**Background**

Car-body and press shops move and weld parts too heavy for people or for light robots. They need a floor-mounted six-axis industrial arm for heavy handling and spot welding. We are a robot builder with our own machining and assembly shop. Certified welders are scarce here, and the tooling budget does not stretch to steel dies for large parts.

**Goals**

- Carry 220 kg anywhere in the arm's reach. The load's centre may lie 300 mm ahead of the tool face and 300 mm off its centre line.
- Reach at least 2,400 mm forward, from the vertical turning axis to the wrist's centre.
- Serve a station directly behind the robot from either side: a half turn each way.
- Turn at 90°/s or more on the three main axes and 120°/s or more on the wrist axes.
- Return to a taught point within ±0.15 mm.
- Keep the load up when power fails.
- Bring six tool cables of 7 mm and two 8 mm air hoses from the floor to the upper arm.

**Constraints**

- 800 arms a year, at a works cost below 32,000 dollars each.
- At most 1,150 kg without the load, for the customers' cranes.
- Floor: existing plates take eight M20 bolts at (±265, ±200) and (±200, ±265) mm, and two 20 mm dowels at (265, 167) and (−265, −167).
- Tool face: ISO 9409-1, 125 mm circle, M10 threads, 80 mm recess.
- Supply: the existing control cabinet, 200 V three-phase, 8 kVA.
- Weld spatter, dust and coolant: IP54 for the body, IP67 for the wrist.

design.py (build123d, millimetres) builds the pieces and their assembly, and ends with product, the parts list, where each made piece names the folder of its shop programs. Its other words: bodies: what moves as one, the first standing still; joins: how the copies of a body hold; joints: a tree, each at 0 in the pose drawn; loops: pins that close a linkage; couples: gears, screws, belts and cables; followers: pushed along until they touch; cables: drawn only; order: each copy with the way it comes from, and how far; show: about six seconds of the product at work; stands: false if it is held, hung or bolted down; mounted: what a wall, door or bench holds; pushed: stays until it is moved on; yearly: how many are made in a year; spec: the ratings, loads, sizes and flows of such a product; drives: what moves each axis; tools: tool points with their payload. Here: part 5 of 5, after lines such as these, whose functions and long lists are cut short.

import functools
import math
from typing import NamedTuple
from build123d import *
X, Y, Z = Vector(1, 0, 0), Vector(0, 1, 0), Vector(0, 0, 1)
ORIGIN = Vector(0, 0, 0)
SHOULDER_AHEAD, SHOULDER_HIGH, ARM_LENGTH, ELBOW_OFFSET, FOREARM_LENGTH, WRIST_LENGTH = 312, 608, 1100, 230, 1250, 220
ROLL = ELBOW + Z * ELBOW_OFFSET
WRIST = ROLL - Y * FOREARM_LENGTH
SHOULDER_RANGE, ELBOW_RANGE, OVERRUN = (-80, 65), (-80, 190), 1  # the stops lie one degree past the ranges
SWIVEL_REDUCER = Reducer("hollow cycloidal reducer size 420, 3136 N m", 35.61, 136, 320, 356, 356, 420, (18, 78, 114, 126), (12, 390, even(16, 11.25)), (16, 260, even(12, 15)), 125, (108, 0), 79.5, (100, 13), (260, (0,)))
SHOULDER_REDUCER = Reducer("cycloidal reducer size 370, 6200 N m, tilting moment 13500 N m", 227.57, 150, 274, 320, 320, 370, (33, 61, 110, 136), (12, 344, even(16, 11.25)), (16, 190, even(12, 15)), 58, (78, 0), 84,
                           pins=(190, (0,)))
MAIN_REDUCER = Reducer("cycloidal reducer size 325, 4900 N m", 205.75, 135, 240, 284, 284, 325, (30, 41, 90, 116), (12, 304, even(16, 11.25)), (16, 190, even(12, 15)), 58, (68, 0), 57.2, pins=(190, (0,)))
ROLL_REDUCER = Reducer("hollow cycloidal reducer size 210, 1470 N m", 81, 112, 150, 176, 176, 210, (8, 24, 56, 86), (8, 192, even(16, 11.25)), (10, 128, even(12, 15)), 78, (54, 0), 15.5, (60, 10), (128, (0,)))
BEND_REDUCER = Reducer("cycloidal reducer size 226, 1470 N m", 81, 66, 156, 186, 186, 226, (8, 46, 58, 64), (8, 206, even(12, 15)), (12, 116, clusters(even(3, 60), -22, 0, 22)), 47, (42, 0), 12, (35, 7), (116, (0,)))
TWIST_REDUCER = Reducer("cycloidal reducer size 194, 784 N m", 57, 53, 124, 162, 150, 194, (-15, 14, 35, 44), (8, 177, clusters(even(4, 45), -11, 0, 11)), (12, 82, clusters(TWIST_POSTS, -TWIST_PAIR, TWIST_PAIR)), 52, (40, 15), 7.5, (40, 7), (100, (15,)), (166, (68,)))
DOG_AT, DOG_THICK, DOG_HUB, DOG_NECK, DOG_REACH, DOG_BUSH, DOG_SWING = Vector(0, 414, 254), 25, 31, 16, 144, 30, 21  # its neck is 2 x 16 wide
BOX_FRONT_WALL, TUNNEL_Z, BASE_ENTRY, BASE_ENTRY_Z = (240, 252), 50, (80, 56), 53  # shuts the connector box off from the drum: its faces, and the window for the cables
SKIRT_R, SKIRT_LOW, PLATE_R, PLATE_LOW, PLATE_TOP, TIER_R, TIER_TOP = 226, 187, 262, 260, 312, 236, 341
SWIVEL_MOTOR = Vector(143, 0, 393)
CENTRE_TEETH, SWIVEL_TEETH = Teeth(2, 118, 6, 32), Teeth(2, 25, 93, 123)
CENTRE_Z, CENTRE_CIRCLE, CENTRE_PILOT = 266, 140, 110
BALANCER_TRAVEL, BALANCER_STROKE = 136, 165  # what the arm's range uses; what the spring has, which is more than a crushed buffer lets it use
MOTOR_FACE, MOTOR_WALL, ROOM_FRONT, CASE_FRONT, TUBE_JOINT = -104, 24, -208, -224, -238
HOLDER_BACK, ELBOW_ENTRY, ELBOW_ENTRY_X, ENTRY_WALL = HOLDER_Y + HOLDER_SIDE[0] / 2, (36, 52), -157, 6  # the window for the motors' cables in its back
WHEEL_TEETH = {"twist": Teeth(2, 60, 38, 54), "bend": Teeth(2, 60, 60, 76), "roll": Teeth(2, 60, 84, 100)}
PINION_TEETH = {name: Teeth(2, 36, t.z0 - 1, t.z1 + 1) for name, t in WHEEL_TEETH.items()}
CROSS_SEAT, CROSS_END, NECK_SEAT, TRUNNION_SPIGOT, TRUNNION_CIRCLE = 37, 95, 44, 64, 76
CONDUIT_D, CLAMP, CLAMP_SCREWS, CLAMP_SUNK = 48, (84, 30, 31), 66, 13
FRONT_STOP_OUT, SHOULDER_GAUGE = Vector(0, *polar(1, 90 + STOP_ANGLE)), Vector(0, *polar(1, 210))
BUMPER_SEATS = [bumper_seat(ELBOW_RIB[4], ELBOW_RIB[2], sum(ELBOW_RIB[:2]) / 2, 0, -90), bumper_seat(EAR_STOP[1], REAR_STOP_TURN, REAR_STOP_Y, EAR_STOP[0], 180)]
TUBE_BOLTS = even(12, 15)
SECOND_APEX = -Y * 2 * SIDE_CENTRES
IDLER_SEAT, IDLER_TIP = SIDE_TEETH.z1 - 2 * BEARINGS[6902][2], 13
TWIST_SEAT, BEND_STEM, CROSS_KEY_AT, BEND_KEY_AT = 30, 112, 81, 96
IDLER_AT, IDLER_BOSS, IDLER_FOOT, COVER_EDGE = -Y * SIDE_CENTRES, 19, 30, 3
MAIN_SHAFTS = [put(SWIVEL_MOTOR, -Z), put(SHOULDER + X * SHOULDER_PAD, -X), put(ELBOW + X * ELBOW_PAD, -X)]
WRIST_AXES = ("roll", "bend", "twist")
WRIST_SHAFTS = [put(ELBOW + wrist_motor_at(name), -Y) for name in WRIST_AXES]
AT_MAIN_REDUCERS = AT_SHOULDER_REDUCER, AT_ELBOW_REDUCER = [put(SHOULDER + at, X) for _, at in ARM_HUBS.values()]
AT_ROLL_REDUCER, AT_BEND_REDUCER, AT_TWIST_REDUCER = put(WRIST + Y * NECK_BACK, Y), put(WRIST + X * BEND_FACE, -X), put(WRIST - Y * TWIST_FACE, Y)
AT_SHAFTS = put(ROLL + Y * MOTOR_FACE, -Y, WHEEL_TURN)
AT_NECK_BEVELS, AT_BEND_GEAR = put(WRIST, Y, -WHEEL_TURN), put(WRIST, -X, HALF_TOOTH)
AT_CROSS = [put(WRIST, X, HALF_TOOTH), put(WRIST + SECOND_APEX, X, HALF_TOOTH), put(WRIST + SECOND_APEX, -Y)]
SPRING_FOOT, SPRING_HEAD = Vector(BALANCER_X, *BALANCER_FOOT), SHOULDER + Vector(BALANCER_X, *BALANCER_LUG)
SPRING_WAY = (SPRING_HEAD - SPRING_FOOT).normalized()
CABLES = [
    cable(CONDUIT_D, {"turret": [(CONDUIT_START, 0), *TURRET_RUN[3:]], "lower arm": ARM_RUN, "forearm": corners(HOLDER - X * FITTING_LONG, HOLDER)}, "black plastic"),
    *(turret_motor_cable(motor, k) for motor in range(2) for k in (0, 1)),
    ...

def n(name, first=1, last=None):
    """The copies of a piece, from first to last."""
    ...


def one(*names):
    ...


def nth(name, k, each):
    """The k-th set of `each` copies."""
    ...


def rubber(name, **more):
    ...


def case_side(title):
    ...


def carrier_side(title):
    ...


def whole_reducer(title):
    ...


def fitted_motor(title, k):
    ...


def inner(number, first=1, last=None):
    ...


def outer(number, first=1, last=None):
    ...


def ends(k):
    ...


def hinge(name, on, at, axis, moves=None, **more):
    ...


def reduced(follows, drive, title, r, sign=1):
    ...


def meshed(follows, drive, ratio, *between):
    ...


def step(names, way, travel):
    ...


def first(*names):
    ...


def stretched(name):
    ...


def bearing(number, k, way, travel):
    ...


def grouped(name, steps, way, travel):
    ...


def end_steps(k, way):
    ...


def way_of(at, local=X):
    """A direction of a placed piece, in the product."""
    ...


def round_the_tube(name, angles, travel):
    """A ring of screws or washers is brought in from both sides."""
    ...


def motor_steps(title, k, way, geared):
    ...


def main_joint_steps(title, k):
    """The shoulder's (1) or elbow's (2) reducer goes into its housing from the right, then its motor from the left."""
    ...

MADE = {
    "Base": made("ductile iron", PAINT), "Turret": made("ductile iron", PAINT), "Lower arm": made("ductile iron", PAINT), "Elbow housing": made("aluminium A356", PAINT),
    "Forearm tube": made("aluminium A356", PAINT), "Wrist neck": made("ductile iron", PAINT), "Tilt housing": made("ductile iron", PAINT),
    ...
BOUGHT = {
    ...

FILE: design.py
    **{name: rubber("push-in cable entry plate IP54 for a cut-out {} x {}".format(*size)) for name, size in (("Base cable entry", BASE_ENTRY), ("Elbow cable entry", ELBOW_ENTRY))},
    "Conduit fitting": {"bought": f"flanged fitting IP66 for corrugated conduit {CONDUIT_D}", "material": "PA6", "finish": "black plastic"},
    "Clamp half": {"bought": "pipe clamp half DIN 3015, 48", "material": "PA6", "finish": "black plastic"},
}

BODIES = {
    "base": one("Base"),
    "dog": one("Swing dog"),
    "turret": [*one("Turret", "Swivel O-ring", "Sleeve seal", "Shoulder O-ring", "Balancer bracket", "Balancer pin", "Clamp arm", "Cable grommet", "Grease plug"), *case_side("Swivel"), *n("Swivel case screw", 1, 16), *outer(6820),
               *fitted_motor("Main motor", 1), *fitted_motor("Main motor", 2), *n("Input seal", 1, 2), *case_side("Shoulder"), *n("Shoulder case screw", 1, 16), *n("Case dowel", 1, 2), *n("Bracket screw", 1, 4),
               *n("Bracket dowel", 1, 2), *n("Pin screw", 1, 4), *n("Stop buffer", 1, 2), "Grease nipple-2", *n("Clamp arm screw", 1, 2), *n("Clamp half", 1, 2), *n("Turret clamp screw", 1, 2)],
    "centre gear": [*one("Centre gear", "Swivel reducer input"), *n("Centre gear screw", 1, 8), *inner(6820)],
    "swivel rotor": one("Main motor rotor", "Swivel pinion", "Swivel pinion screw"),
    "shoulder rotor": ["Main motor rotor-2", "Shoulder reducer input-1", "Main input screw-1"],
    "spring rod": one("Gas spring rod"),
    "spring barrel": one("Gas spring barrel"),
    "lower arm": ["Lower arm-1", "Balancer pin-2", *carrier_side("Shoulder"), *carrier_side("Main"), *n("Output screw", 13, 36), *n("Output pin", 5, 6), *n("Pin screw", 5, 8), *n("Grease plug", 2, 3),
                  *n("Elbow bumper", 1, 2), *n("Bumper screw", 1, 4), *n("Conduit plate", 1, 2), *n("Conduit plate screw", 1, 4), *n("Clamp half", 3, 6), *n("Arm clamp screw", 1, 4), *n("Hub O-ring", 1, 2)],
    "forearm": [*one("Elbow housing", "Forearm tube", "Tube circlip", "Tube O-ring", "Roll O-ring", "Main O-ring", "Application panel", "Application panel seal", "Conduit fitting", "Elbow cable entry"), *n("Shaft seal", 1, 2),
                "Input seal-3", *case_side("Main"), *n("Main case screw", 1, 16), *n("Case dowel", 3, 5), *n("Fitting screw", 1, 4), *n("Hose grommet", 1, 2),
                *fitted_motor("Main motor", 3), *(c for k in (1, 2, 3) for c in fitted_motor("Wrist motor", k)), *outer(6004), *outer(6910), *n("Tube screw", 1, 12), *n("Tube washer", 1, 12), *case_side("Roll"),
                *n("Roll case screw", 1, 16), *n("Grease nipple", 3, 4), "Grease plug-4", "Grease plug-6", *n("Panel screw", 13, 16), *n("User socket", 1, 4), *n("Gun encoder socket", 1, 2),
                *n("Socket screw", 21, 36), *n("Small socket screw", 1, 4), *n("Air port", 3, 4), *n("Air port nut", 3, 4)],
    "elbow rotor": ["Main motor rotor-3", "Main reducer input-1", "Main input screw-2"],
    **{f"{name} rotor": [f"Wrist motor rotor-{k}", f"{name.title()} pinion-1", *ends(k)] for k, name in enumerate(WRIST_AXES, 1)},
    "roll shaft": [*one("Roll shaft", "Roll wheel", "Roll reducer input", "Tube key"), *inner(6910), *outer(6007)],
    "bend shaft": [*one("Bend shaft", "Bend wheel", "Bend circlip", "Bend bevel", "Large shim"), "Tube key-2", *inner(6007), *inner(6910, 2, 3), *outer(6806, 1, 2)],
    "twist shaft": [*one("Twist shaft", "Twist wheel", "Twist circlip", "Twist bevel", "Small shim", "Stem key"), *n("Guide ring", 1, 2), *ends(8), *inner(6004), *inner(6806, 1, 2)],
    "neck": [*one("Wrist neck", "Bearing spacer", "Trunnion", "Neck O-ring", "Bell O-ring", "Trunnion O-ring"), *n("Output pin", 1, 2), "Grease nipple-5",
             *carrier_side("Roll"), *n("Roll carrier screw", 1, 12), *outer(6910, 2, 3), *carrier_side("Bend"),
             *n("Bend carrier screw", 1, 9), *n("Trunnion screw", 1, 5), *outer(6006, 1, 2), *inner(6818)],
    "bend gear": [*one("Bend gear", "Bend reducer input", "Stem shim"), "Stem key-2", *ends(4)],
    "inner cross shaft": ["Cross bevel-1", "Side gear-1", "Stem key-3", "Small shim-2", *ends(5), *inner(6006, 1, 2)],
    "tilt housing": [*one("Tilt housing", "Gear cover", "Hub cover", "Bend O-ring", "Twist O-ring", "Trunnion seal", "Circlip", "Idler pin", "Cover gasket", "Twist plug"), "Grease plug-5", *case_side("Bend"), *n("Bend case screw", 1, 12),
                     *n("Hub cover screw", 1, 4), *n("Case dowel", 6, 7), *outer(6818), *outer(6006, 3, 4), *inner(6902, 1, 2), *n("Cover dowel", 1, 2), *n("Cover screw", 1, 6), *case_side("Twist"), *n("Twist case screw", 1, 12)],
    "idler": ["Idler gear-1", *outer(6902, 1, 2)],
    "outer cross shaft": ["Cross bevel-2", "Side gear-2", "Stem key-4", "Small shim-3", *ends(6), *inner(6006, 3, 4)],
    "twist gear": ["Cross bevel-3", "Twist reducer input-1", "Stem key-5", "Small shim-4", *ends(7)],
    "flange": [*one("Tool flange", "Flange O-ring"), "Output pin-3", *carrier_side("Twist"), *n("Flange screw", 1, 6)],
}

SWIVEL_SPUR, WRIST_SPUR = CENTRE_TEETH.count / SWIVEL_TEETH.count, WHEEL_TEETH["roll"].count / PINION_TEETH["roll"].count
MAIN_TORQUE, WRIST_TORQUE, EFFICIENCY = (28, 74), (13.4, 34), 0.85  # rated and peak, N m


def drive(joint, title, k, torque, ratio, speed, limit, **more):
    """limit: what the reducer bears, rated and at its peak."""
    rated, peak = (min(round(t * ratio * EFFICIENCY), most) for t, most in zip(torque, limit))
    return {"joint": joint, "by": [f"{title} stator-{k}", f"{title} rotor-{k}"], "rated": rated, "peak": peak, "speed": speed, "brake": True, **more}


ORDER = [
    first("Base-1"), step(n("Output pin", 4), Z, 30), step(one("Base cable entry"), Y, 30),
    *grouped("turret", [
        # The bracket's dowels are pressed in while an anvil can stand under the turret's shelf.
        first("Turret-1"), step(one("Balancer bracket"), Z, 30), step(n("Bracket dowel", 1, 2), Z, 130), step(n("Bracket screw", 1, 4), Z, 90),
        step(one("Sleeve seal"), -Z, 170), step(one("Input seal"), Z, 40), step(one("Cable grommet"), X, 20), step(one("Case dowel"), -Z, 60),
        *grouped("swivel reducer", [first(*whole_reducer("Swivel")), stretched("Swivel O-ring-1"), step(one("Cable sleeve"), -Z, 260), step(one("Grease nipple"), -Z, 15),
                                    *grouped("centre gear", [first("Centre gear-1"), bearing(6820, 1, Z, 20)], Z, 100), step(n("Centre gear screw", 1, 8), Z, 100)], -Z, 200),
        step(n("Swivel case screw", 1, 16), -Z, 140)], Z, 200),
    step(n("Output screw", 1, 12), -Z, 60), step(one("Harness saddle"), -Z, 30), step(n("Saddle screw", 1, 2), -Z, 20),
    *motor_steps("Main motor", 1, Z, [step(one("Swivel pinion"), -Z, 70), step(one("Swivel pinion screw"), -Z, 85)]),
    step(one("Stop buffer"), FRONT_STOP_OUT, 30), step(n("Stop buffer", 2), Z, 30),
    *main_joint_steps("Shoulder", 1),
    *grouped("lower arm", [first("Lower arm-1"), step(n("Hub O-ring", 1, 2), X, 60), step(n("Output pin", 5, 6), X, 60), step(n("Grease plug", 2, 3), -X, 15),
                           *(s for k, (_, out) in enumerate(BUMPER_SEATS, 1) for s in (step(n("Elbow bumper", k), out, 20), step(nth("Bumper screw", k, 2), out, 30)))], -X, 200),
    step(n("Output screw", 13, 24), -X, 220),
    *grouped("elbow", [first("Elbow housing-1"), *main_joint_steps("Main", 2), step(n("Case dowel", 4), -Y, 20)], X, 100), step(n("Output screw", 25, 36), -X, 180),
    # The roll shaft goes in before its seals, which then slide on from their closed sides. Its front end is backed while the wheels are pressed on.
    *grouped("tube", [
        first("Forearm tube-1"), step(n("Case dowel", 5), -Y, 20), stretched("Tube O-ring-1"), step(one("Roll shaft"), -Y, 770), step(n("Shaft seal", 2), -Y, 90), step(n("Shaft seal", 1), Y, 70),
        bearing(6910, 1, Y, 60), step(one("Tube circlip"), Y, 50), {"put": one("Tube key"), "path": [tuple(way_of(AT_SHAFTS) * 5), (0, 35, 0)]}, step(one("Roll wheel"), Y, 45),
        *grouped("bend drive", [first("Bend shaft-1"), step(one("Bend circlip"), Y, 45)], Y, 900), bearing(6007, 1, Y, 50), step(n("Tube key", 2), way_of(AT_SHAFTS), 15), step(one("Bend wheel"), Y, 35),
        *grouped("twist drive", [first("Twist shaft-1"), *map(stretched, n("Guide ring", 1, 2)), step(one("Twist circlip"), Y, 45), step(one("Stem key"), way_of(AT_SHAFTS), 15), step(one("Twist wheel"), Y, 45),
                                 bearing(6004, 1, Y, 20), *end_steps(8, Y)], Y, 980),
        step(n("Grease plug", 6), X, 15)], -Y, 180),
    *round_the_tube("Tube washer", TUBE_BOLTS, 45), *round_the_tube("Tube screw", TUBE_BOLTS, 50),
    # The wrist goes on before its motors: each wheel is turned by hand through a motor's seat until its spline enters.
    *grouped("wrist", [
        first("Wrist neck-1"), step(one("Neck O-ring"), Y, 15), stretched("Bell O-ring-1"), step(one("Trunnion O-ring"), X, 10), step(n("Output pin", 1), Y, 25),
        *grouped("neck bevels", [
            first("Bend bevel-1"), step(one("Large shim"), Y, 180), bearing(6910, 2, Y, 180), bearing(6910, 3, Y, 180),
            *grouped("twist bevel", [first("Twist bevel-1"), step(one("Small shim"), Y, 160), bearing(6806, 1, Y, 160), bearing(6806, 2, Y, 160)], -Y, 160)], Y, 230),
        step(one("Bearing spacer"), Y, 180),
        *grouped("roll reducer", [first(*whole_reducer("Roll")), stretched("Roll O-ring-1")], Y, 30), *round_the_tube("Roll carrier screw", ROLL_REDUCER.out_bolts[2], 50),
        *grouped("tilt housing", [
            first("Tilt housing-1"), step(one("Trunnion seal"), X, 35), step(n("Cover dowel", 1, 2), X, 20), step(n("Case dowel", 6), -X, 20), step(n("Case dowel", 7), -Y, 20),
            *grouped("outer cross shaft", [first("Cross bevel-2"), step(n("Small shim", 3), X, 70)], X, 70), bearing(6006, 3, X, 70), bearing(6006, 4, X, 70),
            step(one("Circlip"), X, 40), step(n("Stem key", 4), way_of(AT_CROSS[1]), 8), step(n("Side gear", 2), X, 45), *end_steps(6, X)], -Y, 260),
        step(n("Output pin", 2), -X, 65),
        *grouped("bend reducer", [first(*whole_reducer("Bend")), stretched("Bend O-ring-1"),
                                  *grouped("bend gear", [first("Bend gear-1"), step(one("Stem shim"), -X, 80), step(n("Stem key", 2), way_of(AT_BEND_GEAR), 15)], X, 80), *end_steps(4, -X)], -X, 100),
        step(n("Bend carrier screw", 1, 9), -X, 90), step(n("Bend case screw", 1, 12), -X, 50), step(one("Hub cover"), -X, 25), step(n("Hub cover screw", 1, 4), -X, 30), step(n("Grease plug", 5), -X, 15),
        *grouped("trunnion", [
            first("Trunnion-1"), bearing(6818, 1, -X, 45), bearing(6006, 2, -X, 40), bearing(6006, 1, -X, 40),
            *grouped("inner cross shaft", [first("Cross bevel-1"), step(n("Small shim", 2), X, 70), step(n("Stem key", 3), way_of(AT_CROSS[0]), 15)], -X, 70),
            step(n("Side gear", 1), X, 45), *end_steps(5, X)], X, 70),
        step(n("Trunnion screw", 1, 5), X, 50), step(one("Cover gasket"), X, 35),
        *grouped("gear cover", [first("Gear cover-1"), *grouped("idler", [first("Idler gear-1"), bearing(6902, 1, X, 20), bearing(6902, 2, X, 20), step(one("Idler pin"), -X, 35)], -X, 40)], X, 40),
        step(n("Cover screw", 1, 6), X, 55),
        *grouped("twist reducer", [first(*whole_reducer("Twist")), stretched("Twist O-ring-1"),
                                   *grouped("twist gear", [first("Cross bevel-3"), step(n("Small shim", 4), -Y, 70), step(n("Stem key", 5), way_of(AT_CROSS[2]), 15)], Y, 70), *end_steps(7, -Y)], -Y, 50),
        step(n("Twist case screw", 1, 12), -Y, 70), step(one("Twist plug"), -Z, 15),
        *grouped("tool flange", [first("Tool flange-1"), step(one("Flange O-ring"), Y, 15), step(n("Output pin", 3), Y, 25)], -Y, 35),
        step(n("Flange screw", 1, 6), -Y, 55), step(n("Grease nipple", 5), X, 15)], -Y, 250),
    *round_the_tube("Roll case screw", ROLL_REDUCER.case_bolts[2], 66),
    *(s for k, name in enumerate(WRIST_AXES, 1) for s in motor_steps("Wrist motor", k, Y, [step(one(f"{name.title()} pinion"), -Y, 55), *end_steps(k, -Y)])),
    # The gas spring is pinned in empty and then charged; it is vented again before a pin is drawn.
    {"group": "balancer", "steps": [first(*one("Gas spring rod", "Gas spring barrel"))]}, {"put": ["@balancer"], "path": [(0, 140, 60), (-200, 0, 0)]},
    step(n("Balancer pin", 1, 2), -X, 120), step(n("Pin screw", 1, 8), -X, 30),
    step(n("Dog stop pin", 1, 2), Z, 50), step(n("Dog stop sleeve", 1, 2), Z, 30), step(one("Swing dog"), Z, 30), step(one("Dog bush"), Z, 50), step(one("Dog screw"), Z, 70),
    step(one("Grease plug"), Z, 15), step([*n("Grease nipple", 2, 4), "Grease plug-4"], X, 15),
    step(one("Clamp arm"), Z, 20), step(n("Clamp arm screw", 1, 2), Z, 25), step(n("Clamp half", 1), Z, 20), step(n("Clamp half", 2), Z, 20), step(n("Turret clamp screw", 1, 2), Z, 85),
    step(n("Conduit plate", 1, 2), -X, 20), step(n("Conduit plate screw", 1, 4), -X, 25), step(["Clamp half-3", "Clamp half-5"], -X, 20), step(["Clamp half-4", "Clamp half-6"], -X, 20), step(n("Arm clamp screw", 1, 4), -X, 85),
    step(one("Conduit fitting"), -X, 20), step(n("Fitting screw", 1, 4), -X, 50), step(one("Elbow cable entry"), Y, 10), step(n("Hose grommet", 1, 2), X, 20), step(one("Application panel seal"), -Y, 15),
    *grouped("application panel", [first("Application panel-1"), step([*n("User socket", 1, 4), *n("Gun encoder socket", 1, 2)], -Y, 30), step([*n("Socket screw", 21, 36), *n("Small socket screw", 1, 4)], -Y, 40),
                                   step(n("Air port", 3, 4), -Y, 20), step(n("Air port nut", 3, 4), Y, 20)], -Y, 30),
    step(n("Panel screw", 13, 16), -Y, 20),
    step(one("Earth lug"), Y, 60), step(one("Earth washer"), Y, 60), step(one("Earth screw"), Y, 70), step(one("Lead grommet"), -X, 20), step(one("Connector panel seal", "Cell room seal"), Y, 15),
    *grouped("connector panel", [
        first("Connector panel-1"), step([*n("Base socket", 1, 3), *n("Power socket", 1, 2)], Y, 30), step(n("Socket screw", 1, 20), Y, 40), step(n("Air port", 1, 2), Y, 20),
        step(n("Air port nut", 1, 2), -Y, 20)], Y, 50),
    step(n("Panel screw", 1, 8), Y, 20), step(one("Hatch gasket"), Y, 10),
    *grouped("battery hatch", [first("Battery hatch-1"), step(n("Standoff", 1, 4), Y, 20), step(one("Battery board"), -Y, 20), step(n("Board screw", 1, 4), -Y, 15)], Y, 45),
    step(n("Hatch screw", 1, 8), Y, 15), step(one("Inspection cover seal"), -X, 15), step(one("Inspection cover"), -X, 20), step(n("Panel screw", 9, 12), -X, 20),
]

product = {
    "name": "Six-axis industrial robot",
    "yearly": 800,
    "pieces": {**{name: {"folder": name.lower().replace(" ", "_"), **piece} for name, piece in MADE.items()}, **BOUGHT},
    "bodies": BODIES,
    # The standoffs are clinched into the hatch
    "joins": [
        *([ring, seat, "press"] for rings, seat in [
            (inner(6820), "Centre gear-1"), (inner(6004), "Twist shaft-1"), (outer(6007), "Roll wheel-1"), (inner(6910), "Roll shaft-1"), (inner(6910, 2, 3), "Bend bevel-1"), (inner(6806, 1, 2), "Twist bevel-1"),
            (inner(6818), "Trunnion-1"), (outer(6006, 1, 2), "Trunnion-1"), (outer(6006, 3, 4), "Tilt housing-1"), (outer(6902, 1, 2), "Idler gear-1")] for ring in rings),
        *([ring, "Bend bevel-1", "glue"] for ring in outer(6806, 1, 2)),  # retaining compound, once the mesh is set
        *([a, b, "press"] for a, b in [
            ("Cable sleeve-1", "Swivel reducer carrier-1"), ("Sleeve seal-1", "Turret-1"), ("Input seal-1", "Turret-1"), ("Input seal-2", "Turret-1"), ("Input seal-3", "Elbow housing-1"),
            ("Shaft seal-1", "Forearm tube-1"), ("Shaft seal-2", "Forearm tube-1"), ("Trunnion seal-1", "Tilt housing-1"), ("Idler pin-1", "Gear cover-1"), ("Cable grommet-1", "Turret-1"), ("Lead grommet-1", "Base-1"),
            *((f"{name} wheel-1", f"{name} shaft-1") for name in ("Roll", "Bend", "Twist")),
            *zip(n("Tube key", 1, 2), one("Roll shaft", "Bend shaft")), *zip(n("Stem key", 1, 5), ["Twist shaft-1", "Bend gear-1", *n("Cross bevel", 1, 3)]),
            *zip(n("Case dowel", 1, 7), one("Turret", "Turret", "Elbow housing", "Elbow housing", "Forearm tube", "Tilt housing", "Tilt housing")), *zip(n("Dog stop sleeve", 1, 2), n("Dog stop pin", 1, 2)),
            ("Base cable entry-1", "Base-1"), *((c, "Elbow housing-1") for c in ["Elbow cable entry-1", *n("Hose grommet", 1, 2)]),
            *((c, "Base-1") for c in n("Dog stop pin", 1, 2)), *((c, "Tilt housing-1") for c in n("Cover dowel", 1, 2)), *((c, "Battery hatch-1") for c in n("Standoff", 1, 4)),
            *((c, "Turret-1") for c in n("Bracket dowel", 1, 2)), *zip(n("Output pin", 1, 6), one("Wrist neck", "Wrist neck", "Tool flange", "Base", "Lower arm", "Lower arm"))]),
        ["Circlip-1", "Tilt housing-1", "snap"], ["Tube circlip-1", "Forearm tube-1", "snap"], ["Bend circlip-1", "Bend shaft-1", "snap"], ["Twist circlip-1", "Twist shaft-1", "snap"],
        ["Connector panel seal-1", "Base-1", "glue"], ["Cell room seal-1", "Base-1", "glue"], ["Inspection cover seal-1", "Base-1", "glue"], ["Application panel seal-1", "Elbow housing-1", "glue"],
    ],
    # The dog ends axis 1, the buffers axis 2 and the bumpers axis 3; buffers and bumpers catch a creeping or sinking arm, and the controller brakes a fast one before them.
    # The ranges of the wrist's axes are kept by the controller.
    "joints": [
        hinge("swivel", "base", ORIGIN + Z * SKIRT_LOW, Z, "turret", range=[-180, 180]),
        hinge("shoulder", "turret", AT_SHOULDER_REDUCER.position, -X, "lower arm", range=list(SHOULDER_RANGE)),
        hinge("elbow", "lower arm", AT_ELBOW_REDUCER.position, -X, "forearm", range=list(ELBOW_RANGE)),
        hinge("roll", "forearm", AT_ROLL_REDUCER.position, -Y, "neck", range=[-360, 360]),
        hinge("bend", "neck", WRIST, -X, "tilt housing", range=[-128, 128]),
        hinge("twist", "tilt housing", AT_TWIST_REDUCER.position, -Y, "flange", range=[-360, 360]),
        hinge("centre gear", "turret", Z * CENTRE_Z, Z), hinge("swivel rotor", "turret", SWIVEL_MOTOR, Z),
        hinge("shoulder rotor", "turret", MAIN_SHAFTS[1].position, -X), hinge("elbow rotor", "forearm", MAIN_SHAFTS[2].position, -X),
        *(hinge(f"{name} rotor", "forearm", at.position, -Y) for name, at in zip(WRIST_AXES, WRIST_SHAFTS)),
        hinge("roll shaft", "forearm", ROLL + Y * TUBE_JOINT, -Y), hinge("bend shaft", "neck", WRIST + Y * NECK_SEAT, -Y), hinge("twist shaft", "neck", WRIST + Y * TWIST_SEAT, -Y),
        hinge("bend gear", "tilt housing", AT_BEND_REDUCER.position, -X), hinge("inner cross shaft", "neck", WRIST + X * CROSS_SEAT, X),
        hinge("idler", "tilt housing", WRIST + IDLER_AT + X * IDLER_SEAT, X), hinge("outer cross shaft", "tilt housing", WRIST + SECOND_APEX + X * CROSS_SEAT, X),
        hinge("twist gear", "tilt housing", AT_TWIST_REDUCER.position, -Y),
        hinge("spring rod", "turret", SPRING_FOOT, X),
        {"name": "spring barrel", "type": "slide", "on": "spring rod", "moves": "spring barrel", "at": tuple(SPRING_FOOT + SPRING_WAY * 400), "axis": tuple(SPRING_WAY), "range": [-BALANCER_TRAVEL, 1]},
        hinge("dog", "base", DOG_AT, Z, range=[-DOG_SWING, DOG_SWING]),
    ],
    "loops": [{"between": ["spring barrel", "lower arm"], "at": tuple(SPRING_HEAD), "axis": tuple(X)}],
    "followers": [{"joint": "dog", "between": ["Swing dog-1", "Turret-1"], "pushed": True}],
    # The wrist's axes are coupled: rolling turns the bend and twist trains, bending turns the twist train, and the controller turns motors 5 and 6 along.
    "couples": [
        reduced("centre gear", "swivel", "Swivel", SWIVEL_REDUCER, sign=-1), meshed("swivel rotor", "centre gear", -SWIVEL_SPUR, "Swivel pinion-1", "Centre gear-1"),
        reduced("shoulder rotor", "shoulder", "Shoulder", SHOULDER_REDUCER), reduced("elbow rotor", "elbow", "Main", MAIN_REDUCER, sign=-1),
        reduced("roll shaft", "roll", "Roll", ROLL_REDUCER),
        reduced("bend gear", "bend", "Bend", BEND_REDUCER, sign=-1), meshed("bend shaft", "bend gear", 1 - 1 / BEND_REDUCER.ratio, "Bend bevel-1", "Bend gear-1"),
        reduced("twist gear", "twist", "Twist", TWIST_REDUCER), meshed("outer cross shaft", "twist gear", -1, "Cross bevel-2", "Cross bevel-3"),
        meshed("idler", "outer cross shaft", -1, "Idler gear-1", "Side gear-2"), meshed("inner cross shaft", "idler", -1, "Side gear-1", "Idler gear-1"),
        meshed("twist shaft", "inner cross shaft", 1, "Twist bevel-1", "Cross bevel-1"),
        *(meshed(f"{name} rotor", f"{name} shaft", -WRIST_SPUR, f"{name.title()} pinion-1", f"{name.title()} wheel-1") for name in WRIST_AXES),
    ],
    # The gas spring gives up to 7200 N m at the shoulder. Of the 10300 N m that weight and payload ask, 4900 at most are left: 25.2 N m at the motor, losses counted,
    # and 28.4 in the worst pose with the payload's centre 300 off the flange. The spring tilts the reducer's bearings with 8900 N m at most, and the swivel's rated torque adds 3100;
    # with the arm stretched out, the controller holds the swivel's acceleration to the 13500 N m that they bear.
    "drives": [
        drive("swivel", "Main motor", 1, MAIN_TORQUE, SWIVEL_SPUR * SWIVEL_REDUCER.ratio, 120, (3136, 7840)),
        drive("shoulder", "Main motor", 2, MAIN_TORQUE, SHOULDER_REDUCER.ratio, 105, (6200, 15500)),
        drive("elbow", "Main motor", 3, MAIN_TORQUE, MAIN_REDUCER.ratio, 115, (4900, 12250)),
        drive("roll", "Wrist motor", 1, WRIST_TORQUE, WRIST_SPUR * ROLL_REDUCER.ratio, 145, (1470, 3675)),
        drive("bend", "Wrist motor", 2, WRIST_TORQUE, WRIST_SPUR * (BEND_REDUCER.ratio - 1), 145, (1470, 3675), **{"with": "roll"}),
        drive("twist", "Wrist motor", 3, WRIST_TORQUE, WRIST_SPUR * TWIST_REDUCER.ratio, 220, (784, 1960), **{"with": "bend"}),
    ],
    "tools": [{"on": "Tool flange-1", "at": tuple(WRIST - Y * WRIST_LENGTH), "payload_kg": 220}],
    # Supply, all from the controller's cabinet through the five base sockets:
    #   drive rail: 200 V three-phase, 8 kVA; a servo amplifier for each motor. Axes 1 to 3: 79 A peak, 100 A amplifiers and contacts; axes 4 to 6: 38 A peak, 50 A amplifiers, 40 A contacts
    #   brake rail: 24 V, 10 A; a relay output of 1.2 A for each brake
    #   encoder rail: 5 V, 1.5 A; a serial input for each encoder; the battery board holds their count with 3.6 V, 1 mA, while the rail is off
    # Each motor has one cable for power, earth and brake (main: 4 x 6 + 2 x 0.75 mm2; wrist: 4 x 2.5 + 2 x 0.5 mm2) and one for its encoder (3 x 2 x 0.25 mm2).
    # The cables are for 90 C. Four in the conduit bear 35 A (main) and 20 A (wrist); the motors are rated 30 A and 15 A.
    # The cabinet's breaker and each amplifier's overload trip guard the motors and their cables; a motor's thermal sensor reports through its encoder's line.
    # The supply's earth is bolted to a bare post in the base, and each motor's earth core bonds the casting that it stands on.
    # The stop buttons, the gate switch and the enabling switch lie at the cabinet: their two channels open the drive rail's contactors and the brake rail, and the springs set the brakes.
    # Six application cables and two air hoses run from the base to the elbow's panel for the user's tool.
    "cables": CABLES,
    "order": ORDER,
    "stands": False,
    "mounted": ["Base-1"],
    "show": [
        {"move": {"swivel": 60, "shoulder": -40, "elbow": 5, "bend": -55, "twist": 60}, "seconds": 1.3},
        {"move": {"shoulder": -55, "elbow": 8, "bend": -43}, "seconds": 0.6},
        {"move": {"swivel": 0, "shoulder": 25, "elbow": 15, "roll": 90, "bend": 70, "twist": -90}, "seconds": 1.4},
        {"move": {"swivel": -70, "shoulder": -25, "elbow": 30, "roll": 180, "bend": 90, "twist": -200}, "seconds": 1.4},
        {"move": {"swivel": 0, "shoulder": 0, "elbow": 0, "roll": 0, "bend": 0, "twist": 0}, "seconds": 1.5},
    ],
    "spec": {"grams": 955000, "size": [None, None, 2088], "volts": 200, "watts": 8000, "ip": 54, "mates": [["Tool flange-1", "PCD 125"]],
             "loads": [{"on": "Tool flange-1", "newtons": 2160, "way": (0, 0, -1), "at": tuple(WRIST - Y * WRIST_LENGTH)}]},
}
